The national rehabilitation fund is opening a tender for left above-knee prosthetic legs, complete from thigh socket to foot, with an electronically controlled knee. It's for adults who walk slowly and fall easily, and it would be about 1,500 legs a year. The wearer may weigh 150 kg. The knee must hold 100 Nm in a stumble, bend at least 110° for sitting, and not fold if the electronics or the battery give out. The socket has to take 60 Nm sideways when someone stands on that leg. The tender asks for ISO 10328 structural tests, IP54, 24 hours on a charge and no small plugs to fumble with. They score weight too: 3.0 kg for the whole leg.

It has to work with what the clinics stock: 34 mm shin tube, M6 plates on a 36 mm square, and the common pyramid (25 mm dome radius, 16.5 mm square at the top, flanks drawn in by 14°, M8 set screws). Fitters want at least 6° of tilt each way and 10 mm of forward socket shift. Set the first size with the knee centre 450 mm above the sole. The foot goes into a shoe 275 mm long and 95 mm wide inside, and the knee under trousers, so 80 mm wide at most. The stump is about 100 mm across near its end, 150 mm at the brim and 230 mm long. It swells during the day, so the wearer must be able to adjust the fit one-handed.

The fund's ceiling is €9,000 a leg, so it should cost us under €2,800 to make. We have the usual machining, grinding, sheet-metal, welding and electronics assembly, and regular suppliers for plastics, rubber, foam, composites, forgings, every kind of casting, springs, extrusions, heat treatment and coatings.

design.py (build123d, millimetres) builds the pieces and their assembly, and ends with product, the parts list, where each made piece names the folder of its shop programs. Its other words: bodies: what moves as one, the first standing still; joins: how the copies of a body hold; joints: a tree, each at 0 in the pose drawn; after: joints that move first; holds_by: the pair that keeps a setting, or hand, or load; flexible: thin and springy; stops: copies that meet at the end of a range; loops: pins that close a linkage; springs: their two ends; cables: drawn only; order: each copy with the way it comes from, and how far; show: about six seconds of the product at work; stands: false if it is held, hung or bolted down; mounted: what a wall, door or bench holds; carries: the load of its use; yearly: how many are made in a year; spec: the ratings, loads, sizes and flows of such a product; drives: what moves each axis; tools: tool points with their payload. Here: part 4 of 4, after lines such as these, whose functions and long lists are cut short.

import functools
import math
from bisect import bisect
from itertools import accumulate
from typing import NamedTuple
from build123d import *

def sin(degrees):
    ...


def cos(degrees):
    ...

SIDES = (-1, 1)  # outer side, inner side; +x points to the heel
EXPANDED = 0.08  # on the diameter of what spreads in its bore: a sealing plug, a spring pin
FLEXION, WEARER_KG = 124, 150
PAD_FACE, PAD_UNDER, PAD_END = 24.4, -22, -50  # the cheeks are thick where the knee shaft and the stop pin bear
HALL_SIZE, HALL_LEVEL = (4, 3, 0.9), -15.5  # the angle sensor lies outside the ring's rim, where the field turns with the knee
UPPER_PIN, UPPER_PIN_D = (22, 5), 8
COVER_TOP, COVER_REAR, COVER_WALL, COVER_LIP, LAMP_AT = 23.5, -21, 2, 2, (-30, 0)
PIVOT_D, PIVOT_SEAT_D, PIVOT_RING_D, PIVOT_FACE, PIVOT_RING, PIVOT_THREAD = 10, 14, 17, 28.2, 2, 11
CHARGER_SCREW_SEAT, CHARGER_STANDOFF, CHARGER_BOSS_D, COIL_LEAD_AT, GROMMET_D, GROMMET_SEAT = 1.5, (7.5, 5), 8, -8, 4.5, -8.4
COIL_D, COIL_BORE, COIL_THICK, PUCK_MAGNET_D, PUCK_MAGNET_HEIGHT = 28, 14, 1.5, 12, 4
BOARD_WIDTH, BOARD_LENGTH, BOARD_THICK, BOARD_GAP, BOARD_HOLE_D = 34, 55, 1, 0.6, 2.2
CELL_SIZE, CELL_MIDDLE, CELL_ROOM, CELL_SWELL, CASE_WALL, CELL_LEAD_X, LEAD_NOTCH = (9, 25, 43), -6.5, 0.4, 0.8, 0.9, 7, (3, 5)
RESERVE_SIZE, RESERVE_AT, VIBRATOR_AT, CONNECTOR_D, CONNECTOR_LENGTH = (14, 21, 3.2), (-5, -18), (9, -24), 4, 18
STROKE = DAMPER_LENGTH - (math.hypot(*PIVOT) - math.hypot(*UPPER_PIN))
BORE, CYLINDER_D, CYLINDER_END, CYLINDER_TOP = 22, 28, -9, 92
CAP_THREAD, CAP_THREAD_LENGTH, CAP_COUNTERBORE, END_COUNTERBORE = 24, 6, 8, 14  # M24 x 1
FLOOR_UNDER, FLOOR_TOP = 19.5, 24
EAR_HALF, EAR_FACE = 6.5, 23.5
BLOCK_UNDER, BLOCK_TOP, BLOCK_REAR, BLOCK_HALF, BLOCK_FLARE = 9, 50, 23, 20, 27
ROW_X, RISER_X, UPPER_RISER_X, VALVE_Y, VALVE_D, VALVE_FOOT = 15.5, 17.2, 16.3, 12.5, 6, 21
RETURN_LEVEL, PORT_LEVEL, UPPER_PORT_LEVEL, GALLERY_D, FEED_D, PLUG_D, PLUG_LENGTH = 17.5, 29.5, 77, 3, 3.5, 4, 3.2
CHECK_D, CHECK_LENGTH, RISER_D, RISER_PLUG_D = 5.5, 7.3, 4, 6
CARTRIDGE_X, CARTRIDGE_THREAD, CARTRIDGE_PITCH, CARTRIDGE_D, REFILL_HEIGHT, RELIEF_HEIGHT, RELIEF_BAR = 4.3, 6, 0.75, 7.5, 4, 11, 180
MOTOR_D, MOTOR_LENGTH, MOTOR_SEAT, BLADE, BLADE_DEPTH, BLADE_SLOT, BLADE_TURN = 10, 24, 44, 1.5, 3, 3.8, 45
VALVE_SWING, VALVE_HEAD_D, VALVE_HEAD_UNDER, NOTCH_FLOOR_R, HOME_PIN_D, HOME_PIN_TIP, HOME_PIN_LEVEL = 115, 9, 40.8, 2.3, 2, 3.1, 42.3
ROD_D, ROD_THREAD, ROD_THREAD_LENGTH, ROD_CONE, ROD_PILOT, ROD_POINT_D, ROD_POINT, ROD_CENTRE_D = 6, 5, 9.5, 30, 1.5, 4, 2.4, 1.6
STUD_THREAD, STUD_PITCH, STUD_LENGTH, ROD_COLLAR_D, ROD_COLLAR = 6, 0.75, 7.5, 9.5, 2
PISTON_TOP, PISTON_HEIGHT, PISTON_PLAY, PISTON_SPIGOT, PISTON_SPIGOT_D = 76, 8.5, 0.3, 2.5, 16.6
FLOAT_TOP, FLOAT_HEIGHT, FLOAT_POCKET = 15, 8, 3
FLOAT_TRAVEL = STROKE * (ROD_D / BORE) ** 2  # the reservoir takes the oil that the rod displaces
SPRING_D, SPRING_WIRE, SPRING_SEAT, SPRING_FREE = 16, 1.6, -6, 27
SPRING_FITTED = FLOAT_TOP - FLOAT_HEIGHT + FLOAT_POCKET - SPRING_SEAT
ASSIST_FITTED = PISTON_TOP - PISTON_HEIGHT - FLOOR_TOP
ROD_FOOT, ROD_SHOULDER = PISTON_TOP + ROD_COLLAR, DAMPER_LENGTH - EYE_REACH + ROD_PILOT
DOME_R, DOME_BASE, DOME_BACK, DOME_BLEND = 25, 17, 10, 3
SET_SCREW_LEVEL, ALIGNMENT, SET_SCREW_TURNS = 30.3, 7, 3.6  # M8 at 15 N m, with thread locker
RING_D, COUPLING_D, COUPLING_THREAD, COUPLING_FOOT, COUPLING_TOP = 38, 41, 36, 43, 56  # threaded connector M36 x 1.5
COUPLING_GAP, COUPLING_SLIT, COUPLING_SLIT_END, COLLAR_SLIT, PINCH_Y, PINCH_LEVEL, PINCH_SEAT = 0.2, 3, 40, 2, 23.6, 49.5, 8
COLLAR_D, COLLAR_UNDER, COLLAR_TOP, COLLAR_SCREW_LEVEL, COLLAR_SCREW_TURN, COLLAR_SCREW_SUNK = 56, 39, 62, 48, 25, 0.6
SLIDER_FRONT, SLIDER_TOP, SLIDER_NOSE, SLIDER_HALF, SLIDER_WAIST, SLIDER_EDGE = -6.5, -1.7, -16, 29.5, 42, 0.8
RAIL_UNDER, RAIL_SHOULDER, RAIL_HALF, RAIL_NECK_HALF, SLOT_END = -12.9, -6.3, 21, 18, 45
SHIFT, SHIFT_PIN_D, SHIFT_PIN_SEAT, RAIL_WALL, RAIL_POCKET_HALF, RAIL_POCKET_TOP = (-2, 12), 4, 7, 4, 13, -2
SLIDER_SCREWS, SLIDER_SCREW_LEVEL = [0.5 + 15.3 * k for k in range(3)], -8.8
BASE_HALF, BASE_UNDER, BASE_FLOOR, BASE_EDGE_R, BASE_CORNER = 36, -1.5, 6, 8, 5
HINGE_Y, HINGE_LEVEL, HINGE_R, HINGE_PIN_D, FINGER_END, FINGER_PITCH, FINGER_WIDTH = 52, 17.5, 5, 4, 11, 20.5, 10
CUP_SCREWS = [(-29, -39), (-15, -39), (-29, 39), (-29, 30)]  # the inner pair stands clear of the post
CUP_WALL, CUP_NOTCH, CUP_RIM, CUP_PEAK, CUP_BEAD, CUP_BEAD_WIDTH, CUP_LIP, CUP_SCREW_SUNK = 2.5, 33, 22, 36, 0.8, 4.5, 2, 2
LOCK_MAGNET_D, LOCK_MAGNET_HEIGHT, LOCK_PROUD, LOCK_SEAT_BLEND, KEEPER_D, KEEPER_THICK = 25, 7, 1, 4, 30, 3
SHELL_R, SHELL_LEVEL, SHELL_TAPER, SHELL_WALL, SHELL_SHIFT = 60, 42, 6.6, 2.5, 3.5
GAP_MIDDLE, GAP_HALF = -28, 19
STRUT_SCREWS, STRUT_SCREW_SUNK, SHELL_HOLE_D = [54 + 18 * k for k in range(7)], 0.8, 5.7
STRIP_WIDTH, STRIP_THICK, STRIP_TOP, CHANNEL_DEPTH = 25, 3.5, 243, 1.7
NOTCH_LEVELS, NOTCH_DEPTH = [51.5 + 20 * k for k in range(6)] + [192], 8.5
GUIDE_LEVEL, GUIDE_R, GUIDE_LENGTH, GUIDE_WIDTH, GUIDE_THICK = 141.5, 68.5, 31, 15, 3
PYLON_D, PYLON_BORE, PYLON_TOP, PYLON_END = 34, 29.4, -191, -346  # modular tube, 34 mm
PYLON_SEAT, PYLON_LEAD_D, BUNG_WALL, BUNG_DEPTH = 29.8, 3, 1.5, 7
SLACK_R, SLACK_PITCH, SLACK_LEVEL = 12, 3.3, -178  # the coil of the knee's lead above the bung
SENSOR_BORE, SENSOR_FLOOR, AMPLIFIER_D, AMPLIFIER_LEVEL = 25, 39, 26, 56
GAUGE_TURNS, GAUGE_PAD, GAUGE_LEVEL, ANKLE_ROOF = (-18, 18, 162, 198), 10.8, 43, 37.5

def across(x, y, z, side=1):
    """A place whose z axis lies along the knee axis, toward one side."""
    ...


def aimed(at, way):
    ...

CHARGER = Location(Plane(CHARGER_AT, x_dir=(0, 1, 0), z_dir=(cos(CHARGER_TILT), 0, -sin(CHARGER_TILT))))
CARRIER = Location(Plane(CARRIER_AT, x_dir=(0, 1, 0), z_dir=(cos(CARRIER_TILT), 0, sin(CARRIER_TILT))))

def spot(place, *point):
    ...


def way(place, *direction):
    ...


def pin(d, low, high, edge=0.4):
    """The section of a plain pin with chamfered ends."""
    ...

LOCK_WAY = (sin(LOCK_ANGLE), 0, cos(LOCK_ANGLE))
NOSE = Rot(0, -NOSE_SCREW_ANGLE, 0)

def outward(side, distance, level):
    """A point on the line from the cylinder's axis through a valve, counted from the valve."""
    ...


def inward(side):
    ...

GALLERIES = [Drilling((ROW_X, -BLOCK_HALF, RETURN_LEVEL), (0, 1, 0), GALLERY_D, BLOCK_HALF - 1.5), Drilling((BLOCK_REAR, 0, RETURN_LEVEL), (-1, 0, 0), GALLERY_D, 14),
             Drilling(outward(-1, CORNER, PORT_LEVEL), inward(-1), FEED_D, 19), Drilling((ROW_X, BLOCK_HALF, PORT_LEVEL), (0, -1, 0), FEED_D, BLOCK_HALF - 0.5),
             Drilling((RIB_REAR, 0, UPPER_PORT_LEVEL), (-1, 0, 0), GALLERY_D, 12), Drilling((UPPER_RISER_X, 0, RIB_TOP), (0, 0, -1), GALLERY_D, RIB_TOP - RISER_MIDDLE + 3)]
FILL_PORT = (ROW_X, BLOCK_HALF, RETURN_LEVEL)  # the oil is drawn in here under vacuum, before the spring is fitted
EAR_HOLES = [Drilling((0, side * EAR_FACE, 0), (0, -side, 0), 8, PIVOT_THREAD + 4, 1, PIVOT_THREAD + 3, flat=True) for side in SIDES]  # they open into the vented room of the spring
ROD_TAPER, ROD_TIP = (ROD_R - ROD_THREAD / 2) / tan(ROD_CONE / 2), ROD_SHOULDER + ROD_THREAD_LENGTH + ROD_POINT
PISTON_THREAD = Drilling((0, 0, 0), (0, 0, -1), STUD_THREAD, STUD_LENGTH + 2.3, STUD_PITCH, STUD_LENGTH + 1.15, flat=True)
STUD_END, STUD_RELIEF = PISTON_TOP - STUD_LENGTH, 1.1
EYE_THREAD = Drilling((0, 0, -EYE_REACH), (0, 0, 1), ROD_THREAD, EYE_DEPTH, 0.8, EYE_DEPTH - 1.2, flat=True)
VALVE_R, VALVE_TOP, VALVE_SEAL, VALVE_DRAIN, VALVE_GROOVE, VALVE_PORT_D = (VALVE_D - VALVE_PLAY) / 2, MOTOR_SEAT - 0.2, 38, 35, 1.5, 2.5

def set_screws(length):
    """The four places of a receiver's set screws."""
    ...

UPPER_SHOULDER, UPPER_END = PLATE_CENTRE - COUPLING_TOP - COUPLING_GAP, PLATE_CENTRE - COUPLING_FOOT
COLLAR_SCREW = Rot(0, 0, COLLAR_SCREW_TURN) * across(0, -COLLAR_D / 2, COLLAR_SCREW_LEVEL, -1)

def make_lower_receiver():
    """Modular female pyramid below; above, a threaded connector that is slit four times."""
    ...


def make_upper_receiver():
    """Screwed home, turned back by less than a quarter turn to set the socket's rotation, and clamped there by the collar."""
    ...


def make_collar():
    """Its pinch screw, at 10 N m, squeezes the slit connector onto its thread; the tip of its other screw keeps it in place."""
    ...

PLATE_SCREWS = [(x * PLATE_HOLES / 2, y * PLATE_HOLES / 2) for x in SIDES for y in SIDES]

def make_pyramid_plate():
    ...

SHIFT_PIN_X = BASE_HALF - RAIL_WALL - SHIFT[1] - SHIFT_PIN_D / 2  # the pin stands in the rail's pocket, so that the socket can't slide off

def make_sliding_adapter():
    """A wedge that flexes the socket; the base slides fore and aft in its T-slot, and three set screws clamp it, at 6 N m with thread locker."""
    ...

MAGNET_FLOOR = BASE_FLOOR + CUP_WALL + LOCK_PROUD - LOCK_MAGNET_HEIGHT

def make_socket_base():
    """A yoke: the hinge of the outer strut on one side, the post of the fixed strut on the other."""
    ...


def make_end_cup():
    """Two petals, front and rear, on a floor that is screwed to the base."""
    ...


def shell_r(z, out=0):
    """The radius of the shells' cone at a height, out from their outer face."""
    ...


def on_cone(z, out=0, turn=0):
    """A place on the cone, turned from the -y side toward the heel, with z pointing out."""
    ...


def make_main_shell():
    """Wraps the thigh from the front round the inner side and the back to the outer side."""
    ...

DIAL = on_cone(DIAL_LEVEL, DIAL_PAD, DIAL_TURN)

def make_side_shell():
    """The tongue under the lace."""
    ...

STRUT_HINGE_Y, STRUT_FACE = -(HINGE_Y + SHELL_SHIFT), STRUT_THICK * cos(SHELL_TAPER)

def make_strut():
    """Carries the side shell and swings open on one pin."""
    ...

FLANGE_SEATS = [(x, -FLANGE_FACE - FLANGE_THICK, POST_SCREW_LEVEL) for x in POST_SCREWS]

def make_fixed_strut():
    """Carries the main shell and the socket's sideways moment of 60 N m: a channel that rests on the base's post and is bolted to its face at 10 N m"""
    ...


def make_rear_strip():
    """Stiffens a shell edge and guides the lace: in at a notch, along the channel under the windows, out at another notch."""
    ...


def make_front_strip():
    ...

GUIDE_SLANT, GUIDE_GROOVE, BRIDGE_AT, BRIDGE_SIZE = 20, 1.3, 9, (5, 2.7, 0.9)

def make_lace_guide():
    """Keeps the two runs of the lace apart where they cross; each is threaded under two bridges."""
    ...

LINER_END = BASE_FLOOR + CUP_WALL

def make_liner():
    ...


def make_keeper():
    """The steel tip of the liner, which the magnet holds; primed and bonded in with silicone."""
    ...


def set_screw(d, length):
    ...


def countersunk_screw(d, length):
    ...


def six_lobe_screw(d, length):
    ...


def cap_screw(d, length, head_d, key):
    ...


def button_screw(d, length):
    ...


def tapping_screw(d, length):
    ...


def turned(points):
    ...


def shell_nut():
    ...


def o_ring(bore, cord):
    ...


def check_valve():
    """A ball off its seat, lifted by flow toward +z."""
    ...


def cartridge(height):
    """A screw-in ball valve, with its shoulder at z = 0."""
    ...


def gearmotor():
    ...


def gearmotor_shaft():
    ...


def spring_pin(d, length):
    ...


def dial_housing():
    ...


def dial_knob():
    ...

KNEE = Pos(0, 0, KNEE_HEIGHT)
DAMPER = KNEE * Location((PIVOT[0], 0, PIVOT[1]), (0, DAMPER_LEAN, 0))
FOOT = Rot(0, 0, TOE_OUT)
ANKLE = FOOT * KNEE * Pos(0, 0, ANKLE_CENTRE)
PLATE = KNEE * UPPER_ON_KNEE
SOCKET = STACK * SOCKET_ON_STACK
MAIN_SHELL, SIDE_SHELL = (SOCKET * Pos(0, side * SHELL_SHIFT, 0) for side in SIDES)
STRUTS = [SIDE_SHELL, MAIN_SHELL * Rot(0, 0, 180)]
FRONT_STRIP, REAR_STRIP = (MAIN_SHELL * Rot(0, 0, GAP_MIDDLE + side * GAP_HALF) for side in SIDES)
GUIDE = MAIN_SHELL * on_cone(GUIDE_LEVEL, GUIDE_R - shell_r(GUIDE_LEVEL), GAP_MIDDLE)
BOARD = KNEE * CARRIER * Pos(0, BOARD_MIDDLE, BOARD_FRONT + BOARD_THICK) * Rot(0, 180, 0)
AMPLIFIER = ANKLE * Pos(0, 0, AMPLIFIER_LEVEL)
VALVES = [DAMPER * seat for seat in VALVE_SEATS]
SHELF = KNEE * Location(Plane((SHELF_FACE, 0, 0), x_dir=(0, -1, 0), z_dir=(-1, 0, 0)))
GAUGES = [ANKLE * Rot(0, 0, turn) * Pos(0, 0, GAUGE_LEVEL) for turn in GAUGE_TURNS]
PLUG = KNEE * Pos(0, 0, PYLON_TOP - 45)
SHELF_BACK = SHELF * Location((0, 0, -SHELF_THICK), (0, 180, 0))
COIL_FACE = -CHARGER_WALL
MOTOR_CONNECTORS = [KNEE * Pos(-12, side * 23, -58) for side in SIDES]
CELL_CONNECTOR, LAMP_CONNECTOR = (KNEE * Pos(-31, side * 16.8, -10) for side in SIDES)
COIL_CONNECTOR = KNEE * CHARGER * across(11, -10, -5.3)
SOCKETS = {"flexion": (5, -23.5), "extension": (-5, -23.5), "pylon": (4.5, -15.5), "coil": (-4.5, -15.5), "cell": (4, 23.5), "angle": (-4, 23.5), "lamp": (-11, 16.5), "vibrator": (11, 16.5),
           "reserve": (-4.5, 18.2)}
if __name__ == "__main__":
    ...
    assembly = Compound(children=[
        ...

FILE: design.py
        *[place * Pos(0, 0, VALVE_SEAL) * o_ring(4.2, 1) for place in VALVES],  # Valve seal
        *[place * Pos(0, 0, MOTOR_SEAT) * gearmotor() for place in VALVES],  # Valve motor
        *[place * Pos(0, 0, MOTOR_SEAT) * gearmotor_shaft() for place in VALVES],  # Valve motor shaft
        *[DAMPER * aimed(outward(side, MOTOR_D / 2 + 3, MOTOR_SEAT + 3), -Vector(inward(side))) * set_screw(3, 3) for side in SIDES],  # Motor screw
        *[place * aimed((HOME_PIN_TIP, 0, HOME_PIN_LEVEL), (1, 0, 0)) * turned(pin(HOME_PIN_D, 0, 5, 0.2)) for place in VALVES],  # Valve stop
        DAMPER * Pos(RISER_X, 0, FLOOR_UNDER) * check_valve(),  # Check valve-1
        DAMPER * Pos(CARTRIDGE_X, 0, FLOOR_TOP) * cartridge(REFILL_HEIGHT),  # Refill valve-1
        DAMPER * Pos(-CARTRIDGE_X, 0, FLOOR_TOP) * cartridge(RELIEF_HEIGHT),  # Relief valve-1
        *[DAMPER * aimed(hole.at, hole.along) * turned(pin(PLUG_D + EXPANDED, 0.2, PLUG_LENGTH, 0.2)) for hole in GALLERIES],  # Gallery plug
        DAMPER * Pos(RISER_X, 0, BLOCK_UNDER) * turned(pin(RISER_PLUG_D + EXPANDED, 0.2, PLUG_LENGTH + 1, 0.2)),  # Riser plug-1
        DAMPER * across(*FILL_PORT) * button_screw(4, 5),  # Fill screw-1
        KNEE * make_lower_receiver(),  # Lower receiver-1
        *[centre * place * set_screw(8, 14) for centre in (KNEE, PLATE) for place in set_screws(14)],  # Adapter screw
        KNEE * make_collar(),  # Collar-1
        KNEE * COLLAR_SCREW * Pos(0, 0, -COLLAR_SCREW_SUNK) * six_lobe_screw(4, 8),  # Collar screw-1
        KNEE * aimed((PINCH_SEAT, PINCH_Y, PINCH_LEVEL), (1, 0, 0)) * cap_screw(5, 16, 8.5, 4),  # Pinch screw-1
        PLATE * make_upper_receiver(),  # Upper receiver-1
        PLATE * make_pyramid_plate(),  # Pyramid plate-1
        *[PLATE * Pos(x, y, DOME_BASE) * countersunk_screw(6, 14) for x, y in PLATE_SCREWS],  # Plate screw
        SOCKET * make_sliding_adapter(),  # Sliding adapter-1

        *[SOCKET * across(x, -RAIL_HALF - 10, SLIDER_SCREW_LEVEL, -1) * set_screw(8, 10) for x in SLIDER_SCREWS],  # Slider screw
        SOCKET * Pos(SHIFT_PIN_X, 0, RAIL_UNDER - SHIFT_PIN_SEAT) * spring_pin(SHIFT_PIN_D, 12),  # Shift pin-1
        SOCKET * make_socket_base(),  # Socket base-1
        SOCKET * make_end_cup(),  # End cup-1
        *[SOCKET * Pos(x, y, BASE_UNDER + CUP_SCREW_SUNK) * Rot(180, 0, 0) * tapping_screw(3.5, 13) for x, y in CUP_SCREWS],  # Cup screw
        SOCKET * Pos(0, 0, MAGNET_FLOOR) * turned(pin(LOCK_MAGNET_D, 0, LOCK_MAGNET_HEIGHT, 0.2)),  # Lock magnet-1
        STRUTS[0] * make_strut(),  # Strut-1
        STRUTS[1] * make_fixed_strut(),  # Fixed strut-1
        *[STRUTS[1] * across(*at, -1) * button_screw(6, 20) for at in FLANGE_SEATS],  # Strut screw
        SOCKET * aimed((-35, -HINGE_Y, HINGE_LEVEL), (1, 0, 0)) * spring_pin(HINGE_PIN_D, 70),  # Hinge pin-1
        SIDE_SHELL * make_side_shell(),  # Side shell-1
        MAIN_SHELL * make_main_shell(),  # Main shell-1
        *[place * on_cone(z) * Pos(0, 0, STRUT_FACE - STRUT_SCREW_SUNK) * countersunk_screw(3, 6) for place in STRUTS for z in STRUT_SCREWS],  # Shell screw
        *[place * on_cone(z) * Pos(0, 0, -SHELL_WALL - 0.15) * shell_nut() for place in STRUTS for z in STRUT_SCREWS],  # Shell nut
        FRONT_STRIP * make_front_strip(),  # Front strip-1
        REAR_STRIP * make_rear_strip(),  # Rear strip-1
        GUIDE * make_lace_guide(),  # Lace guide-1
        SIDE_SHELL * DIAL * dial_housing(),  # Dial housing-1
        SIDE_SHELL * DIAL * dial_knob(),  # Dial knob-1
        SIDE_SHELL * DIAL * Pos(0, 0, -SHELL_WALL) * Rot(180, 0, 0) * button_screw(3, 8),  # Dial screw-1
        SOCKET * make_liner(),  # Liner-1
        SOCKET * Pos(0, 0, LINER_END + LOCK_PROUD) * make_keeper(),  # Keeper-1
    ])


# ---------------------------------------------------------------- the product
def copies(name, count):
    return [f"{name}-{k + 1}" for k in range(count)]


def made(name, material, finish, **more):
    return {name: {"folder": name.lower().replace(" ", "_"), "material": material, "finish": finish, **more}}


def thread(male, d, pitch, start, end):
    return {"male": male, "d": d, "pitch": pitch, "from": (0, 0, start) if isinstance(start, (int, float)) else start, "to": (0, 0, end) if isinstance(end, (int, float)) else end}


def tapped(holes):
    return [thread(False, h.d, h.pitch, h.at, tuple(Vector(h.at) + Vector(h.along) * h.thread)) for h in holes if h.pitch]


def lead(d, finish, *points):
    """A cable through (body, point), heading at each as it runs."""
    at = [Vector(p) for _, p in points]
    legs = [(b - a).normalized() for a, b in zip(at, at[1:])]
    return {"d": d, "finish": finish, "through": [[name, tuple(p), tuple((a + b).normalized())] for (name, _), p, a, b in zip(points, at, legs[:1] + legs, legs + legs[-1:])]}


def cores(d, colours, *points, row=(0, 1, 0)):
    """Single wires in a row along one way."""
    offsets = [Vector(row) * (k - (len(colours) - 1) / 2) * (d + 0.05) for k in range(len(colours))]
    return [lead(d, f"{colour} plastic", *((name, Vector(p) + offset) for name, p in points)) for colour, offset in zip(colours, offsets)]


def on(name, place, *points):
    return [(name, spot(place, *p)) for p in points]


def to_board(socket, *points):
    """Through these points, in the main board's coordinates, to one of its sockets."""
    x, y = SOCKETS[socket]
    return on("shin", BOARD, *points, (x, y + math.copysign(1, y), BOARD_THICK + 2.5))


def upper_end(connector):
    return on("shin", connector, (0, 0, CONNECTOR_LENGTH + 3), (0, 0, CONNECTOR_LENGTH))


def lower_end(connector):
    return on("shin", connector, (0, 0, 0), (0, 0, -3))


def motor_leads(side, socket, connector):
    """From the motor, in a loop near the damper's pivot, to its connector, and from there to the board."""
    return [lead(1.6, "black rubber", *on("damper", DAMPER, (ROW_X - 1, side * VALVE_Y, MOTOR_SEAT + MOTOR_LENGTH), (12.5, side * 13.5, 72.5), (6, side * 15.8, 73), (0, side * 17, 66), (-4, side * 17.5, 48)),
                 *on("shin", KNEE, (-4, side * 19, -116), (-8, side * 21, -126), (-14, side * 21.5, -118), (-13, side * 23, -85)), *lower_end(connector)[::-1]),
            lead(1.6, "black rubber", *upper_end(connector)[::-1], *on("shin", KNEE, (-17, side * 22, -32), (-26, side * 17.5, -31.5), (-32, side * 10, -31.5)),
                 *to_board(socket, (-side * 2, 29, 8), (-side * 2, 10, 7), (-side * 8, -10, 6), (-side * 8, -19, 6.2)))]


def lace_point(strip, x, z):
    r = shell_r(z, CHANNEL_DEPTH / 2)
    return "socket", spot(REAR_STRIP if strip > 0 else FRONT_STRIP, strip * x, -math.sqrt(r * r - x * x), z)


def lace_run(strip, start, end):
    """In at one notch, along the channel and out at another."""
    down = math.copysign(1, start - end)
    return [lace_point(strip, *p) for p in ((0, start + 0.4), (7, start), (13, start - 6 * down), (13.5, (start + end) / 2), (13, end + 6 * down), (7, end), (0, end + 0.4))]


def lace_crossing(strip):
    return on("socket", GUIDE, *[(-strip * u * cos(GUIDE_SLANT), -u * sin(GUIDE_SLANT), GUIDE_THICK - 0.5 - 0.55 * (strip > 0)) for u in (-12, 12)])


def lace_half(strip):
    top, upper, lower, foot = NOTCH_LEVELS[6], NOTCH_LEVELS[5], NOTCH_LEVELS[4], NOTCH_LEVELS[0]
    return [*on("socket", SIDE_SHELL * DIAL, (strip * 14.6, -3.5, 2.5)), *lace_run(strip, top, upper), *lace_crossing(strip), *lace_run(-strip, lower, foot)]


LACE_MIDDLE = on("socket", MAIN_SHELL * on_cone(NOTCH_LEVELS[0], -2.2, GAP_MIDDLE), (0, 0.4, 0))
UP, DOWN, FORE, AFT = (0, 0, 1), (0, 0, -1), (-1, 0, 0), (1, 0, 0)
ROD_UP, ROD_DOWN, SOCKET_UP, SOCKET_DOWN = (way(place, 0, 0, sense) for place in (DAMPER, SOCKET) for sense in (1, -1))


def put(names, direction=None, travel=40, **more):
    return {"put": [names] if isinstance(names, str) else names, **({"from": direction, "travel": travel} if direction else {}), **more}


def from_sides(name, travel=30):
    return [put(f"{name}-{k + 1}", (0, side, 0), travel) for k, side in enumerate(SIDES)]


def set_screw_steps(name, first, centre):
    return [put(f"{name}-{first + k}", way(centre * place, 0, 0, 1), 20) for k, place in enumerate(set_screws(12))]


CHAMPAGNE, BLACK, ANTHRACITE, SLATE, GREY = "#b9ae98 paint", "#1c1c1e plastic", "#323335 plastic", "#454a54 plastic", "#74756f plastic"
DAMPER_COPIES = [*(f"{name}-1" for name in ("Cylinder", "Gland", "End cap", "Damper hood", "Reservoir spring", "Extension spring", "Gland seal", "Rod bush", "Rod seal", "Rod wiper", "Riser plug",
                                            "Fill screw", "Check valve", "Refill valve", "Relief valve")),
                 *copies("Gallery plug", 6), *(c for name in ("Valve motor", "Motor screw", "Valve stop", "Pivot pin", "Pivot cap") for c in copies(name, 2))]
HEAD_COPIES = ["Knee head-1", "Knee shaft-1", "Pyramid-1", "Ring magnet-1", "Damper pin-1", "Bumper-1", "Nose cover-1", *copies("Shaft screw", 2), *copies("Nose screw", 2)]
# The adapter is clamped at the rotation that the fitter sets; it has no bearing, lock or release by which the wearer could turn the shin round
ADAPTER_COPIES = ["Lower receiver-1", "Upper receiver-1", "Collar-1", "Collar screw-1", "Pinch screw-1"]
SLIDER_COPIES = ["Pyramid plate-1", "Sliding adapter-1", "Shift pin-1", *copies("Plate screw", 4)]
PER_STRUT = len(STRUT_SCREWS)
SHELL_SCREWS, SHELL_NUTS = (copies(name, 2 * PER_STRUT) for name in ("Shell screw", "Shell nut"))
SOCKET_COPIES = [*(f"{name}-1" for name in ("Socket base", "End cup", "Lock magnet", "Side shell", "Main shell", "Front strip", "Rear strip", "Lace guide", "Dial housing", "Dial screw", "Liner", "Keeper",
                                            "Strut", "Fixed strut", "Hinge pin")),
                 *copies("Strut screw", 3), *copies("Cup screw", 4), *SHELL_SCREWS, *SHELL_NUTS]
SHIN_COPIES = [*(f"{name}-1" for name in ("Frame", "Ankle receiver", "Amplifier board", "Pylon ring", "Pylon", "Pylon bung", "Pylon plug", "Pylon socket", "Tube clamp", "Clamp nut", "Stop pin",
                                          "Head cover", "Status lamp", "Angle sensor", "Carrier", "Main board", "Carrier lid", "Cell", "Vibration motor", "Charging receiver", "Charging coil", "Puck magnet",
                                          "Cell case", "Cell lead seal", "Lid gasket", "Sound vent", "Upper cable seal", "Lower cable seal", "Reserve capacitor", "Grommet")),
               *(c for name in ("Clamp barrel", "Clamp screw", "Bearing seat", "Needle bearing", "Thrust washer", "Axis cap", "Pivot seat", "Receiver screw", "Motor connector") for c in copies(name, 2)),
               *copies("Lead connector", 3), *copies("Strain gauge", 4), *copies("Lid screw", 4), *copies("Sealing washer", 4)]
VALVE_JOINTS = ("flexion valve", "extension valve")
# The fitter's alignment: the pyramid's centre, the receiver's body, the pyramid's body, the pyramid, the set screws, and what must move first
PYRAMID_JOINTS = {"ankle": (ANKLE, "shin", "foot", "Foot plate-1", copies("Ankle screw", 4), {}),
                  "knee top": (KNEE, "adapter", "head", "Pyramid-1", copies("Adapter screw", 8)[:4], {"knee": 25}),
                  "socket": (PLATE, "adapter", "slider", "Pyramid plate-1", copies("Adapter screw", 8)[4:], {})}


def pyramid_joints(name):
    """Once its four set screws are backed off, the receiver only rests on the dome, and tilts on it."""
    centre, receiver, male, pyramid, screws, first = PYRAMID_JOINTS[name]
    on_body, moves = (receiver, male) if male == "slider" else (male, receiver)
    backed_off = 360 * SET_SCREW_TURNS
    return [{"name": f"{name} alignment", "type": "ball", "on": on_body, "moves": moves, "at": spot(centre, 0, 0, 0), "axis": UP,
             "range": dict.fromkeys(("tilt", "lean", "turn"), (-ALIGNMENT, ALIGNMENT)),
             "after": {**first, **{copy.lower(): backed_off for copy in screws}}, "lifts_off": True, "holds_by": [screws[0], pyramid]},
            *({"name": copy.lower(), "type": "screw", "pitch": 1.25, "on": receiver, "moves": copy.lower(), "at": spot(centre * place, 0, 0, 0), "axis": way(centre * place, 0, 0, 1),
               "range": (0, backed_off), **({"after": first} if first else {})} for copy, place in zip(screws, set_screws(12)))]


product = {
    "name": "Microprocessor prosthetic leg",
    "yearly": 1500,
    "pieces": {
        **made("Foot shell", "foam", "#c8905f plastic"),
        **made("Sole", "foam", "#c8905f plastic"),
        **made("Heel wedge", "foam", ANTHRACITE),
        **made("Foot plate", "stainless steel 420", "blackened steel"),
        **made("Pyramid", "stainless steel 420", "stainless steel"),
        **made("Ankle receiver", "stainless steel 420", "polished stainless steel"),
        **made("Amplifier board", "FR4", "green plastic"),
        **made("Pylon ring", "ABS", BLACK),
        **made("Pylon", "aluminium 7075-T6", "#d9d7cc anodised aluminium"),
        **made("Pylon bung", "rubber EPDM", "black rubber"),
        **made("Frame", "aluminium A356", CHAMPAGNE, inside=BLACK),
        **made("Tube clamp", "aluminium 7075-T6", "#454543 anodised aluminium"),
        **made("Clamp barrel", "stainless steel 420", "stainless steel"),
        **made("Clamp nut", "stainless steel 420", "stainless steel"),
        **made("Bearing seat", "aluminium 7075-T6", "aluminium"),
        **made("Axis cap", "PC-ABS", "#26262a plastic"),
        **made("Pivot seat", "phosphor bronze", "#cdbb90 polished metal"),
        **made("Pivot pin", "stainless steel 420", "stainless steel", threads=[thread(True, 8, 1, EAR_FACE - PIVOT_THREAD, EAR_FACE - 1.6)]),
        **made("Pivot cap", "TPU", "#26262a plastic"),
        **made("Head cover", "PC-ABS", ANTHRACITE),
        **made("Carrier", "PC-ABS V0", BLACK),
        **made("Cell case", "PC-ABS V0", BLACK),
        **made("Main board", "FR4", "green plastic"),
        **made("Carrier lid", "PC-ABS V0", BLACK),
        **made("Charging receiver", "PC-ABS", ANTHRACITE),
        **made("Knee head", "aluminium 7075-T6", "#c3cbcb anodised aluminium"),
        **made("Bumper", "TPU", "#c9a23a rubber"),
        **made("Nose cover", "PC-ABS", "#c9d4d2 plastic"),
        **made("Knee shaft", "bearing steel 100Cr6", "steel"),
        **made("Damper pin", "stainless steel 420", "blackened steel"),
        **made("Cylinder", "aluminium 7075-T6", "#26272a anodised aluminium", threads=[
            *tapped(EAR_HOLES), thread(False, CAP_THREAD, 1, CYLINDER_TOP, CYLINDER_TOP - CAP_THREAD_LENGTH), thread(False, CAP_THREAD, 1, CYLINDER_END, CYLINDER_END + CAP_THREAD_LENGTH)]),
        **made("Gland", "aluminium 7075-T6", "#26272a anodised aluminium", threads=[thread(True, CAP_THREAD, 1, CYLINDER_TOP - CAP_THREAD_LENGTH, CYLINDER_TOP - 1.6)]),
        **made("End cap", "aluminium 7075-T6", "aluminium", threads=[thread(True, CAP_THREAD, 1, CYLINDER_END + CAP_THREAD_LENGTH, CYLINDER_END + 1.6)]),
        **made("Damper hood", "PA6-GF30", "#2a2c2e plastic"),
        **made("Floating piston", "aluminium 7075-T6", "aluminium"),
        **made("Reservoir spring", "spring steel", "steel"),
        **made("Extension spring", "spring steel", "steel"),
        **made("Piston", "aluminium 7075-T6", "aluminium", threads=tapped([PISTON_THREAD])),
        **made("Piston rod", "stainless steel 420", "chrome", threads=[
            thread(True, STUD_THREAD, STUD_PITCH, STUD_END, PISTON_TOP - STUD_RELIEF), thread(True, ROD_THREAD, 0.8, ROD_TIP - ROD_POINT, ROD_SHOULDER + ROD_TAPER + 1.2)]),
        **made("Rod eye", "stainless steel 420", "polished stainless steel", threads=tapped([EYE_THREAD])),
        **made("Valve", "stainless steel 420", "stainless steel"),
        **made("Lower receiver", "stainless steel 420", "polished stainless steel", threads=[thread(False, COUPLING_THREAD, 1.5, COUPLING_TOP, COUPLING_FOOT)]),
        **made("Upper receiver", "stainless steel 420", "polished stainless steel", threads=[thread(True, COUPLING_THREAD, 1.5, UPPER_END, UPPER_SHOULDER + 2.5)]),
        **made("Collar", "aluminium 7075-T6", "#575858 paint"),
        **made("Pyramid plate", "stainless steel 420", "polished stainless steel"),
        **made("Sliding adapter", "aluminium 7075-T6", "#0e0e10 anodised aluminium"),
        **made("Socket base", "aluminium 7075-T6", "#232326 anodised aluminium"),
        **made("End cup", "PA6", "#4d4d4d plastic"),
        **made("Strut", "aluminium A380", "#232326 paint"),
        **made("Fixed strut", "aluminium 7075-T6", "#232326 anodised aluminium"),
        **made("Side shell", "PA6", GREY),
        **made("Main shell", "PA6", GREY),
        **made("Front strip", "PA6", SLATE),
        **made("Rear strip", "PA6", SLATE),
        **made("Lace guide", "PA6", BLACK),
        **made("Liner", "silicone", "#111112 rubber"),
        **made("Keeper", "stainless steel 430", "stainless steel"),
        "Foot bolt": {"bought": "ISO10642 M8x35"},
        "Foot washer": {"bought": "ISO7089 M8"},
        "Foot nut": {"bought": "ISO7040 M8"},
        "Nose screw": {"bought": "ISO10642 M2x6", "finish": "zinc steel"},
        "Pinch screw": {"bought": "ISO4762 M5x16", "finish": "zinc steel"},
        "Ankle screw": {"bought": "ISO4026 M8x16", "finish": "zinc steel"},
        "Adapter screw": {"bought": "ISO4026 M8x14", "finish": "zinc steel"},
        "Slider screw": {"bought": "ISO4026 M8x10", "finish": "zinc steel"},
        "Shaft screw": {"bought": "ISO4026 M5x12"},
        "Motor screw": {"bought": "ISO4026 M3x3"},
        "Clamp screw": {"bought": "ISO4762 M5x12", "finish": "zinc steel"},
        "Plate screw": {"bought": "ISO10642 M6x14"},
        "Collar screw": {"bought": "six-lobe countersunk screw ISO 14581 M4 x 8", "finish": "stainless steel", "material": "stainless steel 304", "grams": 1, "threads": [thread(True, 4, 0.7, -2.2, -8)]},
        "Shell screw": {"bought": "ISO10642 M3x6"},
        "Receiver screw": {"bought": "six-lobe countersunk screw ISO 14581 M3 x 12", "finish": "stainless steel", "material": "stainless steel 304", "grams": 0.7, "threads": [thread(True, 3, 0.5, -1.3, -12)]},
        "Strut screw": {"bought": "ISO7380 M6x20"},
        "Dial screw": {"bought": "ISO7380 M3x8"},
        "Lid screw": {"bought": "TAPPING 2.2x9"},
        "Cup screw": {"bought": "TAPPING 3.5x13"},
        "Stop pin": {"bought": "hardened dowel pin ISO 8734 C1, 8 x 60", "finish": "stainless steel", "material": "stainless steel 420", "grams": 23},
        "Valve stop": {"bought": "ISO2338 2x5"},
        "Keel spring": {"bought": "carbon spring foot module, size 26, for 150 kg", "finish": "#18181a plastic", "grams": 78},
        "Heel spring": {"bought": "carbon spring foot module, size 26, for 150 kg", "finish": "#18181a plastic", "grams": 76},
        "Shift pin": {"bought": "slotted spring pin ISO 8752, 4 x 12", "finish": "stainless steel", "material": "stainless spring steel 301", "grams": 0.7},
        "Hinge pin": {"bought": "slotted spring pin ISO 8752, 4 x 70", "finish": "stainless steel", "material": "stainless spring steel 301", "grams": 4},
        "Lock magnet": {"bought": "neodymium pot magnet 25 x 7, 180 N", "finish": "zinc steel", "grams": 25},
        "Lid gasket": {"bought": "self-adhesive closed-cell EPDM foam tape 1.7 x 1", "finish": "black rubber", "material": "foam", "grams": 0.05},
        "Sealing washer": {"bought": "NBR sealing washer 2.2 x 5 x 0.6", "finish": "black rubber", "material": "rubber NBR", "grams": 0.02},
        "Sound vent": {"bought": "self-adhesive acoustic vent membrane 8 mm, IP67", "finish": "white plastic", "grams": 0.02},
        "Upper cable seal": {"bought": "polyurethane sealant, 0.4 ml", "finish": "black rubber", "material": "rubber", "grams": 0.4},
        "Lower cable seal": {"bought": "polyurethane sealant, 0.3 ml", "finish": "black rubber", "material": "rubber", "grams": 0.3},
        "Grommet": {"bought": "slit push-in rubber grommet for a 4.5 mm hole", "finish": "black rubber", "material": "rubber EPDM", "grams": 0.1},
        "Puck magnet": {"bought": "MAGNET 12x4"},
        "Bore seal": {"bought": "ORING 19x1.5", "material": "rubber NBR"},
        "Gland seal": {"bought": "ORING 19.5x1.5", "material": "rubber NBR"},
        "Piston seal": {"bought": "PTFE piston glide ring for bore 22, groove 17.1 x 2.2, 400 bar", "finish": "#3c7f86 plastic", "material": "PTFE", "grams": 0.3, "flexible": True},
        "Guide band": {"bought": "split PTFE-bronze guide strip 2.5 x 1.55 for bore 22", "finish": "#6b4a2e plastic", "material": "PTFE", "grams": 0.7, "flexible": True},
        "Seal energiser": {"bought": "ORING 17x1.8", "material": "rubber NBR"},
        "Rod seal": {"bought": "polyurethane rod lip seal 6 x 10 x 4, 400 bar", "finish": "#2f62b0 rubber", "material": "TPU", "grams": 0.2},
        "Rod wiper": {"bought": "press-in polyurethane rod wiper 6 x 10 x 2.5", "finish": "black rubber", "material": "TPU", "grams": 0.2},
        "Rod bush": {"bought": "sintered bronze bush 6 x 12 x 6", "finish": "bronze", "material": "sintered bronze", "grams": 3.4},
        "Valve seal": {"bought": "ORING 4.2x1", "material": "rubber NBR"},
        "Cell lead seal": {"bought": "polyurethane sealant, 0.05 ml", "finish": "black rubber", "material": "rubber", "grams": 0.05},
        "Shell nut": {"bought": "slotted low-head sleeve nut M3, knurled barrel 6 x 2.4 for a 5.7 hole, head 9", "finish": "stainless steel", "material": "stainless steel 304", "grams": 0.5, "threads": [thread(False, 3, 0.5, -0.8, 2.4)]},
        "Needle bearing": {"bought": "drawn cup needle bearing HK1210, greased", "finish": "steel", "material": "bearing steel 100Cr6", "grams": 4.6},
        "Thrust washer": {"bought": "polymer thrust washer 12 x 19.5 x 1", "finish": "#8a8d8c plastic", "material": "acetal (POM)", "grams": 0.3},
        "Eye bush": {"bought": "PTFE-lined wrapped bush 8 x 10 x 12", "finish": "bronze", "material": "phosphor bronze", "grams": 2.4},
        "Ring magnet": {"bought": "ring magnet 27 x 21 x 4, N35, magnetised across", "finish": "nickel", "grams": 6.8},
        "Angle sensor": {"bought": "two-axis Hall angle sensor, 360 degrees, zero and gains set after assembly, 3.3 V 8 mA, flat case, on a lead", "finish": BLACK, "grams": 0.04},
        "Strain gauge": {"bought": "foil strain gauge, T-rosette 2 x 1 kohm", "finish": "#c98a2b plastic", "grams": 0.05},
        "Pylon plug": {"bought": "keyed 4-pole cable connector pair, IP67", "finish": "#4f6fb5 plastic", "grams": 1},
        "Pylon socket": {"bought": "keyed 4-pole cable connector pair, IP67", "finish": "#4f6fb5 plastic", "grams": 1},
        "Status lamp": {"bought": "blue LED 3 mm, 3 V 2 mA, on a lead", "finish": "#6f8dff plastic", "grams": 0.2},
        "Cell": {"bought": "lithium-polymer cell 902540, 3.7 V 900 mAh, with protection circuit and thermistor", "finish": "aluminium", "grams": 18},
        "Reserve capacitor": {"bought": "flat supercapacitor 0.47 F 5.5 V, 21 x 14 x 3.2", "finish": "aluminium", "grams": 1.3},
        "Motor connector": {"bought": "keyed 6-pole in-line connector pair 4 mm, 1 A, IP67", "finish": "#4f6fb5 plastic", "grams": 0.5},
        "Lead connector": {"bought": "keyed 3-pole in-line connector pair 4 mm, 2 A, IP67", "finish": BLACK, "grams": 0.5},
        "Vibration motor": {"bought": "coin vibration motor 8 x 2.7, 3 V 0.2 W", "finish": "steel", "grams": 0.8},
        "Charging coil": {"bought": "inductive receiver coil 28 mm on ferrite, with rectifier, 5 V 2 W", "finish": "copper", "grams": 4},
        "Valve motor": {"bought": "DC motor 10 mm with planetary gear 64:1 and encoder, 3 V 0.8 W", "finish": "steel", "grams": 10},
        "Valve motor shaft": {"bought": "DC motor 10 mm with planetary gear 64:1 and encoder, 3 V 0.8 W", "finish": "steel", "grams": 0.2},
        "Check valve": {"bought": "insert check valve 5.5 mm, 280 bar", "finish": "stainless steel", "material": "stainless steel 304", "grams": 0.7},
        **{name: {"bought": f"screw-in {kind} M6 x 0.75", "finish": "stainless steel", "material": "stainless steel 304", "grams": grams,
                  "threads": [thread(True, CARTRIDGE_THREAD, CARTRIDGE_PITCH, 0, FLOOR_UNDER - FLOOR_TOP)]}
           for name, kind, grams in (("Refill valve", "check valve 280 bar,", 1.6), ("Relief valve", f"pressure relief valve {RELIEF_BAR} bar,", 3.5))},
        "Gallery plug": {"bought": "expanding sealing plug 4 mm, 350 bar", "finish": "stainless steel", "material": "stainless steel 304", "grams": 0.3},
        "Riser plug": {"bought": "expanding sealing plug 6 mm, 350 bar", "finish": "stainless steel", "material": "stainless steel 304", "grams": 0.8},
        "Fill screw": {"bought": "button-head sealing screw M4 x 5 with NBR O-ring, 400 bar", "finish": "stainless steel", "material": "stainless steel 304", "grams": 1, "threads": [thread(True, 4, 0.7, 0, -5)]},
        "Dial housing": {"bought": "ratcheting lace dial 30 mm", "finish": BLACK, "material": "acetal (POM)", "grams": 5, "threads": [thread(False, 3, 0.5, 0, 7.9)]},
        "Dial knob": {"bought": "ratcheting lace dial 30 mm", "finish": BLACK, "material": "acetal (POM)", "grams": 5},
    },
    "bodies": {
        "foot": ["Foot shell-1"],
        "shin": SHIN_COPIES,
        "head": HEAD_COPIES,
        "adapter": ADAPTER_COPIES,
        "slider": SLIDER_COPIES,
        "socket": SOCKET_COPIES,
        **{copy.lower(): [copy] for copy in copies("Ankle screw", 4) + copies("Adapter screw", 8) + copies("Slider screw", 3)},
        "damper": DAMPER_COPIES,
        "rod": ["Piston-1", "Piston rod-1", "Rod eye-1", "Eye bush-1", "Piston seal-1", "Seal energiser-1", "Guide band-1"],
        "floating piston": ["Floating piston-1", "Bore seal-1"],
        "flexion valve": ["Valve-1", "Valve seal-1", "Valve motor shaft-1"],
        "extension valve": ["Valve-2", "Valve seal-2", "Valve motor shaft-2"],
        "dial": ["Dial knob-1"],
    },
    "joins": [
        # Epoxy where load is carried; head cover, axis caps, the cell, its case and the gasket are on peelable sealant or tape, and come off for service.
        *([a, b, "glue"] for a, b in (
            ("Sole-1", "Foot shell-1"), ("Heel wedge-1", "Heel spring-1"), ("Pylon ring-1", "Ankle receiver-1"), ("Amplifier board-1", "Ankle receiver-1"),
            *((c, "Ankle receiver-1") for c in copies("Strain gauge", 4)), *((c, "Frame-1") for c in ("Head cover-1", "Carrier-1", "Angle sensor-1")),
            *((c, "Frame-1") for c in copies("Bearing seat", 2) + copies("Pivot seat", 2)), ("Status lamp-1", "Head cover-1"), ("Cell-1", "Carrier-1"), ("Vibration motor-1", "Carrier-1"),
            ("Charging coil-1", "Charging receiver-1"), ("Puck magnet-1", "Charging receiver-1"), ("Ring magnet-1", "Knee head-1"), ("Lock magnet-1", "Socket base-1"), ("Keeper-1", "Liner-1"),
            *zip(copies("Axis cap", 2), copies("Bearing seat", 2)), ("Bumper-1", "Knee head-1"), ("Reserve capacitor-1", "Carrier-1"),
            *((c, "Carrier-1") for c in ("Cell case-1", "Lid gasket-1", "Upper cable seal-1", "Lower cable seal-1")), ("Sound vent-1", "Carrier lid-1"), ("Cell lead seal-1", "Cell case-1"))),
        *([a, b, "press"] for a, b in (
            *((f"{a}-{k}", f"{b}-{k}") for a, b in (("Needle bearing", "Bearing seat"), ("Pivot cap", "Pivot pin")) for k in (1, 2)),
            *((c, "Knee head-1") for c in ("Damper pin-1", "Pyramid-1")), ("Eye bush-1", "Rod eye-1"), *((c, "Gland-1") for c in ("Rod bush-1", "Rod wiper-1")), ("Pylon bung-1", "Pylon-1"), ("Grommet-1", "Frame-1"),
            *((c, "Cylinder-1") for c in ("Riser plug-1", *copies("Gallery plug", 6), "Check valve-1", *copies("Valve stop", 2))),
            ("Hinge pin-1", "Socket base-1"), ("Shift pin-1", "Sliding adapter-1"), ("Ankle receiver-1", "Pylon-1"), ("Stop pin-1", "Frame-1"),
            *((c, "Side shell-1") for c in SHELL_NUTS[:PER_STRUT]), *((c, "Main shell-1") for c in SHELL_NUTS[PER_STRUT:]))),
        ["Tube clamp-1", "Frame-1", "clamp"], ["Frame-1", "Pylon-1", "clamp"],  # one clamp, at 7 N m, squeezes the slit neck onto the pylon
        ["Front strip-1", "Main shell-1", "weld"], ["Rear strip-1", "Main shell-1", "weld"],  # by ultrasound
        ["Keeper-1", "Lock magnet-1", "magnet"],
    ],
    "joints": [
        *pyramid_joints("ankle"),
        # The wearer moves the knee; the oil behind the shut flexion valve is what holds it
        {"name": "knee", "type": "hinge", "on": "shin", "moves": "head", "at": spot(KNEE, 0, 0, 0), "axis": (0, 1, 0), "range": (0, FLEXION), "holds_by": "load"},
        {"name": "damper pivot", "type": "hinge", "on": "shin", "moves": "damper", "at": spot(DAMPER, 0, 0, 0), "axis": (0, 1, 0), "range": (-13, 3.5)},
        {"name": "damper stroke", "type": "slide", "on": "damper", "moves": "rod", "at": spot(DAMPER, 0, 0, PISTON_TOP), "axis": ROD_DOWN, "range": (0, STROKE + 0.1)},
        {"name": "reservoir", "type": "slide", "on": "damper", "moves": "floating piston", "at": spot(DAMPER, 0, 0, FLOAT_TOP), "axis": ROD_DOWN, "range": (0, FLOAT_TRAVEL), "holds_by": "load"},
        *({"name": name, "type": "hinge", "on": "damper", "moves": name, "at": spot(place, 0, 0, PORT_LEVEL), "axis": ROD_UP, "range": (0, VALVE_SWING)}
          for name, place in zip(VALVE_JOINTS, VALVES)),
        *pyramid_joints("knee top"), *pyramid_joints("socket"),
        {"name": "socket shift", "type": "slide", "on": "slider", "moves": "socket", "at": spot(SOCKET, SLIDER_SCREWS[1], 0, SLIDER_SCREW_LEVEL), "axis": way(SOCKET, -1, 0, 0),
         "range": SHIFT, "after": {copy.lower(): 360 for copy in copies("Slider screw", 3)}, "holds_by": ["Slider screw-2", "Socket base-1"]},
        *({"name": copy.lower(), "type": "screw", "pitch": 1.25, "on": "slider", "moves": copy.lower(), "at": spot(SOCKET, x, -SLIDER_HALF, SLIDER_SCREW_LEVEL), "axis": way(SOCKET, 0, -1, 0), "range": (0, 360)}
          for copy, x in zip(copies("Slider screw", 3), SLIDER_SCREWS)),
        {"name": "lace dial", "type": "hinge", "on": "socket", "moves": "dial", "at": spot(SIDE_SHELL * DIAL, 0, 0, 6), "axis": way(SIDE_SHELL * DIAL, 0, 0, 1), "holds_by": ["Dial housing-1", "Dial knob-1"]},
    ],
    "loops": [{"between": ["rod", "head"], "at": spot(KNEE, UPPER_PIN[0], 0, UPPER_PIN[1]), "axis": (0, 1, 0)}],
    "stops": [{"joint": "knee", "at": 0, "between": ["Bumper-1", "Stop pin-1"]}, {"joint": "knee", "at": FLEXION, "between": ["Knee head-1", "Stop pin-1"]},
              *({"joint": "socket shift", "at": end, "between": ["Socket base-1", copy]} for end, copy in zip(SHIFT, ("Sliding adapter-1", "Shift pin-1"))),
              *({"joint": name, "at": end, "between": [f"Valve-{k + 1}", f"Valve stop-{k + 1}"]} for k, name in enumerate(VALVE_JOINTS) for end in (0, VALVE_SWING))],
    "drives": [{"joint": name, "by": [f"Valve motor-{k + 1}", f"Valve motor shaft-{k + 1}"], "rated": 0.02, "peak": 0.05, "speed": 1000} for k, name in enumerate(VALVE_JOINTS)],

    "springs": [{"copy": "Reservoir spring-1", "from": ["damper", spot(DAMPER, 0, 0, SPRING_SEAT)], "to": ["floating piston", spot(DAMPER, 0, 0, SPRING_SEAT + SPRING_FITTED)]},
                {"copy": "Extension spring-1", "from": ["damper", spot(DAMPER, 0, 0, FLOOR_TOP)], "to": ["rod", spot(DAMPER, 0, 0, FLOOR_TOP + ASSIST_FITTED)]}],
    # Rails: 5 V 0.3 A from the charging coil to the charger; 3.7 V 1.2 A from the cell to the motor drivers and the vibration motor; 3.3 V 0.05 A from the regulator to the logic and sensors.
    # Valve motors (0.35 A stalled) and their encoders: a bridge driver and two inputs each, by a six-core lead each. Angle sensor: an analog input, three cores.
    # Strain gauges: two full bridges on the amplifier board, from there four cores through the pylon's plug. Lamp and vibration motor: a transistor and two cores each.
    # There is no brake and no stop button: the shut flexion valve locks the knee. A second controller with its own clock watches the processor's heartbeat, the motors' running time and the cell.
    # On a fault it overrides the processor's outputs, shuts the flexion valve and opens the extension valve for 0.2 s, and puts the drivers to sleep; the reserve capacitor (1.4 J) feeds that if the cell fails.
    # All leads are plugged into the board and potted on the bench; motors, cell, lamp, coil and pylon are joined later, at their sealed connectors.
    "cables": [
        *motor_leads(-1, "flexion", MOTOR_CONNECTORS[0]), *motor_leads(1, "extension", MOTOR_CONNECTORS[1]),
        *(wire for way_of in ([*on("shin", SHELF, (CELL_LEAD_X, CELL_MIDDLE + CELL_SIZE[2] / 2, 2.8), (CELL_LEAD_X + 0.5, 17, 2.8), (11, 18.5, 2.8), (15.8, 16, 2.8)), *upper_end(CELL_CONNECTOR)],
                              [*lower_end(CELL_CONNECTOR), *on("shin", KNEE, (-31, -15.5, -28), (-31, -11, -33.5)), *to_board("cell", (5, 28.5, 5.5))])
          for wire in cores(0.8, ("red", "white", "black"), *way_of, row=FORE)),
        *(wire for way_of in ([*on("shin", KNEE, (*LAMP_AT, COVER_TOP - 4.6), (-30.5, 3, 17.4), (-31, 13, 17.2)), *upper_end(LAMP_CONNECTOR)],
                              [*lower_end(LAMP_CONNECTOR), *on("shin", KNEE, (-32.5, 15.6, -26), (-35, 11, -31)), *to_board("lamp", (-8.5, 28.5, 8), (-9, 22, 6))])
          for wire in cores(0.6, ("blue", "black"), *way_of, row=FORE)),
        *(wire for way_of in ([*on("shin", KNEE * CHARGER, (3, 12, COIL_FACE - COIL_THICK), (7, 13.5, -4.5)), *upper_end(COIL_CONNECTOR)],
                              [*lower_end(COIL_CONNECTOR), *on("shin", KNEE * CHARGER, (6, -13.5, -5), (0.5, COIL_LEAD_AT, -6.5), (0, COIL_LEAD_AT, -14)),
                               *on("shin", KNEE, (10, 0, -168), (-10, 1, -167), (-20, 2, -155), (-24.5, 2, -125)), *to_board("coil", (-1.5, -32, 6.2), (-2.5, -23, 6))])
          for wire in cores(0.8, ("red", "black"), *way_of)),
        *cores(0.6, ("red", "blue"), *on("shin", SHELF_BACK, (VIBRATOR_AT[0], VIBRATOR_AT[1] - 4, 1.5), (12, -32, 1.5), (15.2, -33.5, -0.8), (12, -34, -3.5)),
               *to_board("vibrator", (-6, 30.5, 5), (6, 28.5, 7), (9, 22, 5)), row=UP),
        *cores(0.6, ("red", "black"), *on("shin", SHELF_BACK, (RESERVE_AT[0] - 4, RESERVE_AT[1] - RESERVE_SIZE[1] / 2, 1.5), (-12, -32, 1.5), (-15.2, -33.5, -0.8), (-12, -34.5, -3)),
               *on("shin", BOARD, (8, 29, 5), (0, 24, 7), (*SOCKETS["reserve"], 4), (*SOCKETS["reserve"], BOARD_THICK))),
        *cores(0.5, ("red", "yellow", "black"), *on("shin", KNEE, *((x, PAD_FACE - 0.4, z) for x, z in ((-HALL_SIZE[0] / 2, HALL_LEVEL), (-17, -15))), (-26, 20.5, -22), (-33, 13, -31)),
               *to_board("angle", (-5.5, 29, 6)), row=UP),
        # The coil above the bung pays out 120 mm: the pylon comes 75 mm clear of the neck with its bung in, and plugs and bung are handled outside the knee.
        lead(PYLON_LEAD_D, "black rubber", *on("shin", PLUG, (0, 0, 14)),
             *on("shin", KNEE, (0, 0, PYLON_TOP - 8), (0, 0, PYLON_TOP + BUNG_WALL), (-2.7, -1.5, PYLON_TOP + 8.5), (-6, -8, SLACK_LEVEL - 1),
                 *((SLACK_R * sin(a), -SLACK_R * cos(a), SLACK_LEVEL + SLACK_PITCH * a / 360) for a in range(20, 561, 45)), (-17, 2, -166), (-21, -3, -154), (-24.5, -2, -125)),
             *to_board("pylon", (1.5, -32, 6.4), (2.5, -23, 6.2))),
        lead(PYLON_LEAD_D, "black rubber", *on("shin", AMPLIFIER, (0, 8, BOARD_THICK), (0, 8, 12), *((9 * cos(a), 9 * sin(a), 12 + (a - 90) / 14) for a in range(150, 751, 60))),
             *on("shin", PLUG, (0, 0, -20), (0, 0, -14))),
        *(wire for place in GAUGES for wire in cores(0.5, ("red", "white", "black"), *on("shin", place, (SENSOR_BORE / 2 - 0.4, 0, 2), (SENSOR_BORE / 2 - 1.8, 0, 5),
                                                                                         (GAUGE_PAD, 0, AMPLIFIER_LEVEL - GAUGE_LEVEL)), row=way(place, 0, 2.3, 0))),
        lead(0.9, "#b8b8b8 plastic", *lace_half(1), *LACE_MIDDLE, *lace_half(-1)[::-1]),
    ],
    "order": [
        put("Frame-1"), *from_sides("Bearing seat"), *from_sides("Needle bearing"), *from_sides("Pivot seat"),
        {"group": "electronics", "steps": [put("Carrier-1"), put(["Reserve capacitor-1", "Vibration motor-1"], AFT, 20), put("Main board-1", way(CARRIER, 0, 0, 1), 20),
                                           put("Lid gasket-1", way(CARRIER, 0, 0, 1), 20), put("Carrier lid-1", way(CARRIER, 0, 0, 1), 20), put(["Sound vent-1", *copies("Sealing washer", 4)], way(CARRIER, 0, 0, 1), 20),
                                           put(copies("Lid screw", 4), way(CARRIER, 0, 0, 1), 20), put("Cell-1", FORE, 20), put("Cell case-1", FORE, 20),
                                           put(["Cell lead seal-1", "Upper cable seal-1", "Lower cable seal-1"], in_place="poured")]},
        put("@electronics", path=[(6, 0, 0), (0, 0, 130)]), put("Angle sensor-1", path=[(0, -5, 0), (0, 0, 50)]), put(["Lead connector-1", "Lead connector-2"], UP, 40),
        *(put(f"Motor connector-{k + 1}", path=[(0, -5 * side, 0), (0, 0, 90)]) for k, side in enumerate(SIDES)),
        {"group": "receiver", "steps": [put("Charging receiver-1"), put(["Charging coil-1", "Puck magnet-1"], way(CHARGER, 0, 0, -1), 20)]},
        put(["Lead connector-3", "Grommet-1"], way(CHARGER, 0, 0, 1), 20), put("@receiver", way(CHARGER, 0, 0, 1), 30), put(copies("Receiver screw", 2), way(CHARGER, 0, 0, 1), 20),
        {"group": "piston", "steps": [put("Piston-1"), put("Seal energiser-1", ROD_DOWN, 20), put("Piston seal-1", ROD_DOWN, 20), put("Guide band-1", ROD_UP, 20)]},
        {"group": "gland", "steps": [put("Gland-1"), put("Gland seal-1", ROD_DOWN, 20), put("Rod seal-1", ROD_DOWN, 20), put("Rod bush-1", ROD_DOWN, 20), put("Rod wiper-1", ROD_UP, 20)]},
        {"group": "eye", "steps": [put("Rod eye-1"), put("Eye bush-1", (0, 1, 0), 20)]},
        {"group": "rod", "steps": [put("Piston rod-1"), put("@gland", ROD_UP, 70), put("@piston", ROD_DOWN, 20), put("@eye", ROD_UP, 20)]},
        {"group": "reservoir", "steps": [put("Floating piston-1"), put("Bore seal-1", ROD_DOWN, 20)]},
        *({"group": f"valve {k}", "steps": [put(f"Valve-{k}"), put(f"Valve seal-{k}", ROD_DOWN, 25)]} for k in (1, 2)),
        {"group": "damper", "steps": [
            put("Cylinder-1"), put("Check valve-1", ROD_DOWN, 50), put("Riser plug-1", ROD_DOWN, 40), put(["Refill valve-1", "Relief valve-1"], ROD_UP, 80),
            *(put(f"Gallery plug-{k + 1}", way(DAMPER, *(-v for v in hole.along)), 20) for k, hole in enumerate(GALLERIES)),
            put("@reservoir", ROD_DOWN, 50),
            *(step for k, side, place in zip((1, 2), SIDES, VALVES) for step in (
                put(f"@valve {k}", ROD_UP, 80), put(f"Valve stop-{k}", way(place, 1, 0, 0), 10), put([f"Valve motor-{k}", f"Valve motor shaft-{k}"], ROD_UP, 60),
                put(f"Motor screw-{k}", way(DAMPER, *(-v for v in inward(side))), 10))),
            put("Extension spring-1", ROD_UP, 80), put("Damper hood-1", ROD_UP, 60), put("@rod", ROD_UP, 40),
            put("Fill screw-1", (0, 1, 0), 15), put("Reservoir spring-1", ROD_DOWN, 50), put("End cap-1", ROD_DOWN, 20)]},
        put("@damper", ROD_UP, 200), *from_sides("Pivot pin"), put("Stop pin-1", (0, -1, 0), 70),
        {"group": "head", "steps": [put("Knee head-1"), put("Pyramid-1", UP, 40), put("Bumper-1", FORE, 20), put("Nose cover-1", way(NOSE, 0, 0, 1), 15), put(copies("Nose screw", 2), way(NOSE, 0, 0, 1), 15),
                                    put("Ring magnet-1", (0, 1, 0), 10)]},
        put("@head", UP, 60), put(copies("Thrust washer", 2), UP, 50), put("Knee shaft-1", (0, -1, 0), 80), put(copies("Shaft screw", 2), LOCK_WAY, 35), put("Damper pin-1", (0, -1, 0), 60),
        *from_sides("Axis cap"), *from_sides("Pivot cap"),
        {"group": "clamp", "steps": [put("Tube clamp-1"), put("Clamp nut-1", (0, 1, 0), 35), put(copies("Clamp barrel", 2), UP, 25)]},
        put("@clamp", DOWN, 30),
        {"group": "pylon", "steps": [put("Ankle receiver-1"), *(put(f"Strain gauge-{k + 1}", path=[way(place, -3, 0, 0), (0, 0, 55)]) for k, place in enumerate(GAUGES)),
                                     put("Amplifier board-1", UP, 45), put("Pylon ring-1", UP, 60), put("Pylon-1", UP, 60), put(["Pylon plug-1", "Pylon socket-1"], UP, 70), put("Pylon bung-1", UP, 15)]},
        put("@pylon", DOWN, 80), *from_sides("Clamp screw"),
        {"group": "foot", "steps": [put(["Keel spring-1", "Heel spring-1"]), put("Foot plate-1", UP, 20), put(copies("Foot bolt", 2), UP, 40),
                                    *(put(copies(name, 2), path=[(0, 0, -16), way(FOOT, 45, 0, 0)]) for name in ("Foot washer", "Foot nut")),
                                    put("Heel wedge-1", way(FOOT, 0, 1, 0), 50), put("Foot shell-1", UP, 100), put("Sole-1", DOWN, 20)]},
        put("@foot", DOWN, 30), *set_screw_steps("Ankle screw", 1, ANKLE),
        {"group": "adapter", "steps": [put("Lower receiver-1"), put("Upper receiver-1", UP, 20), put("Collar-1", UP, 45), put("Collar screw-1", way(COLLAR_SCREW, 0, 0, 1), 15), put("Pinch screw-1", AFT, 35)]},
        put("@adapter", UP, 30), *set_screw_steps("Adapter screw", 1, KNEE),
        {"group": "cover", "steps": [put("Head cover-1"), put("Status lamp-1", DOWN, 15)]},
        put("@cover", path=[(-0.1, 0, 3), (-40, 0, 0)]),
        {"group": "side shell", "steps": [put("Side shell-1"), put(["Dial housing-1", "Dial knob-1"], way(SIDE_SHELL * DIAL, 0, 0, 1), 15), put("Dial screw-1", way(SIDE_SHELL * DIAL, 0, 0, -1), 15),
                                          put(SHELL_NUTS[:PER_STRUT], way(STRUTS[0] * on_cone(0), 0, 0, -1), 10), put("Strut-1", way(STRUTS[0] * on_cone(0), 0, 0, 1), 10),
                                          put(SHELL_SCREWS[:PER_STRUT], way(STRUTS[0] * on_cone(0), 0, 0, 1), 10)]},
        {"group": "main shell", "steps": [put("Main shell-1"), put("Front strip-1", way(FRONT_STRIP, 0, -1, 0), 10), put("Rear strip-1", way(REAR_STRIP, 0, -1, 0), 10),
                                          put(SHELL_NUTS[PER_STRUT:], way(STRUTS[1] * on_cone(0), 0, 0, -1), 10), put("Fixed strut-1", way(STRUTS[1] * on_cone(0), 0, 0, 1), 10),
                                          put(SHELL_SCREWS[PER_STRUT:], way(STRUTS[1] * on_cone(0), 0, 0, 1), 10)]},
        {"group": "liner", "steps": [put("Liner-1"), put("Keeper-1", SOCKET_DOWN, 10)]},
        {"group": "socket", "steps": [put("Socket base-1"), put("Lock magnet-1", SOCKET_UP, 25), put("End cup-1", SOCKET_UP, 30), put(copies("Cup screw", 4), SOCKET_DOWN, 20),
                                      put("@main shell", SOCKET_UP, 40), put(copies("Strut screw", 3), way(SOCKET, 0, 1, 0), 30),
                                      put("@side shell", path=[way(SOCKET, 0, 6, 6), way(SOCKET, 0, 0, 280)]), put("Hinge pin-1", way(SOCKET, -1, 0, 0), 80),
                                      put("Lace guide-1", way(GUIDE, 0, 0, 1), 10), put("Sliding adapter-1", way(SOCKET, 1, 0, 0), 60), put("Shift pin-1", SOCKET_DOWN, 20),
                                      put(copies("Slider screw", 3), way(SOCKET, 0, -1, 0), 20), put("Pyramid plate-1", DOWN, 10), put(copies("Plate screw", 4), DOWN, 20)]},
        put("@socket", UP, 30), *set_screw_steps("Adapter screw", 5, PLATE), put("@liner", SOCKET_UP, 300),
    ],
    "show": [
        {"move": {"flexion valve": 100, "knee": 20, "reservoir": 0.3 * FLOAT_TRAVEL}, "seconds": 0.8},
        {"move": {"flexion valve": 0, "knee": 90, "reservoir": FLOAT_TRAVEL}, "seconds": 1.4},
        {"move": {"knee": FLEXION, "lace dial": 180}, "seconds": 0.9},
        {"move": {"knee": 25, "extension valve": 50, "reservoir": 0.35 * FLOAT_TRAVEL}, "seconds": 1.6},
        {"move": {"knee": 0, "extension valve": 0, "reservoir": 0}, "seconds": 0.8},
        {"move": {"flexion valve": VALVE_SWING}, "seconds": 0.5},
    ],
    "tools": [{"on": "Socket base-1", "at": spot(SOCKET, 0, 0, BASE_FLOOR), "payload_kg": WEARER_KG}],
    "carries": [{"on": ["Socket base-1"], "newtons": 9.8 * WEARER_KG}],
    "stands": False,
    "mounted": ["Foot shell-1"],  # nothing is bolted down: the wearer holds the socket, and the foot stands in a shoe
    # A stumble of 100 N m on the shut flexion valve raises 125 bar when the knee is nearly straight; bent beyond 67 degrees, the relief valve limits it.
    "spec": {"grams": 3000, "volts": 3.7, "ip": 54, "run_hours": 24, "loads": [
        {"in": "Cylinder-1", "bar": RELIEF_BAR}, {"joint": "knee", "newton_metres": 100},
        {"on": "Fixed strut-1", "newtons": 400, "way": way(SOCKET, 0, 1, 0), "at": spot(STRUTS[1] * on_cone(STRUT_SCREWS[-1]), 0, 0, 0)}]},  # 60 N m sideways, standing on one leg
}
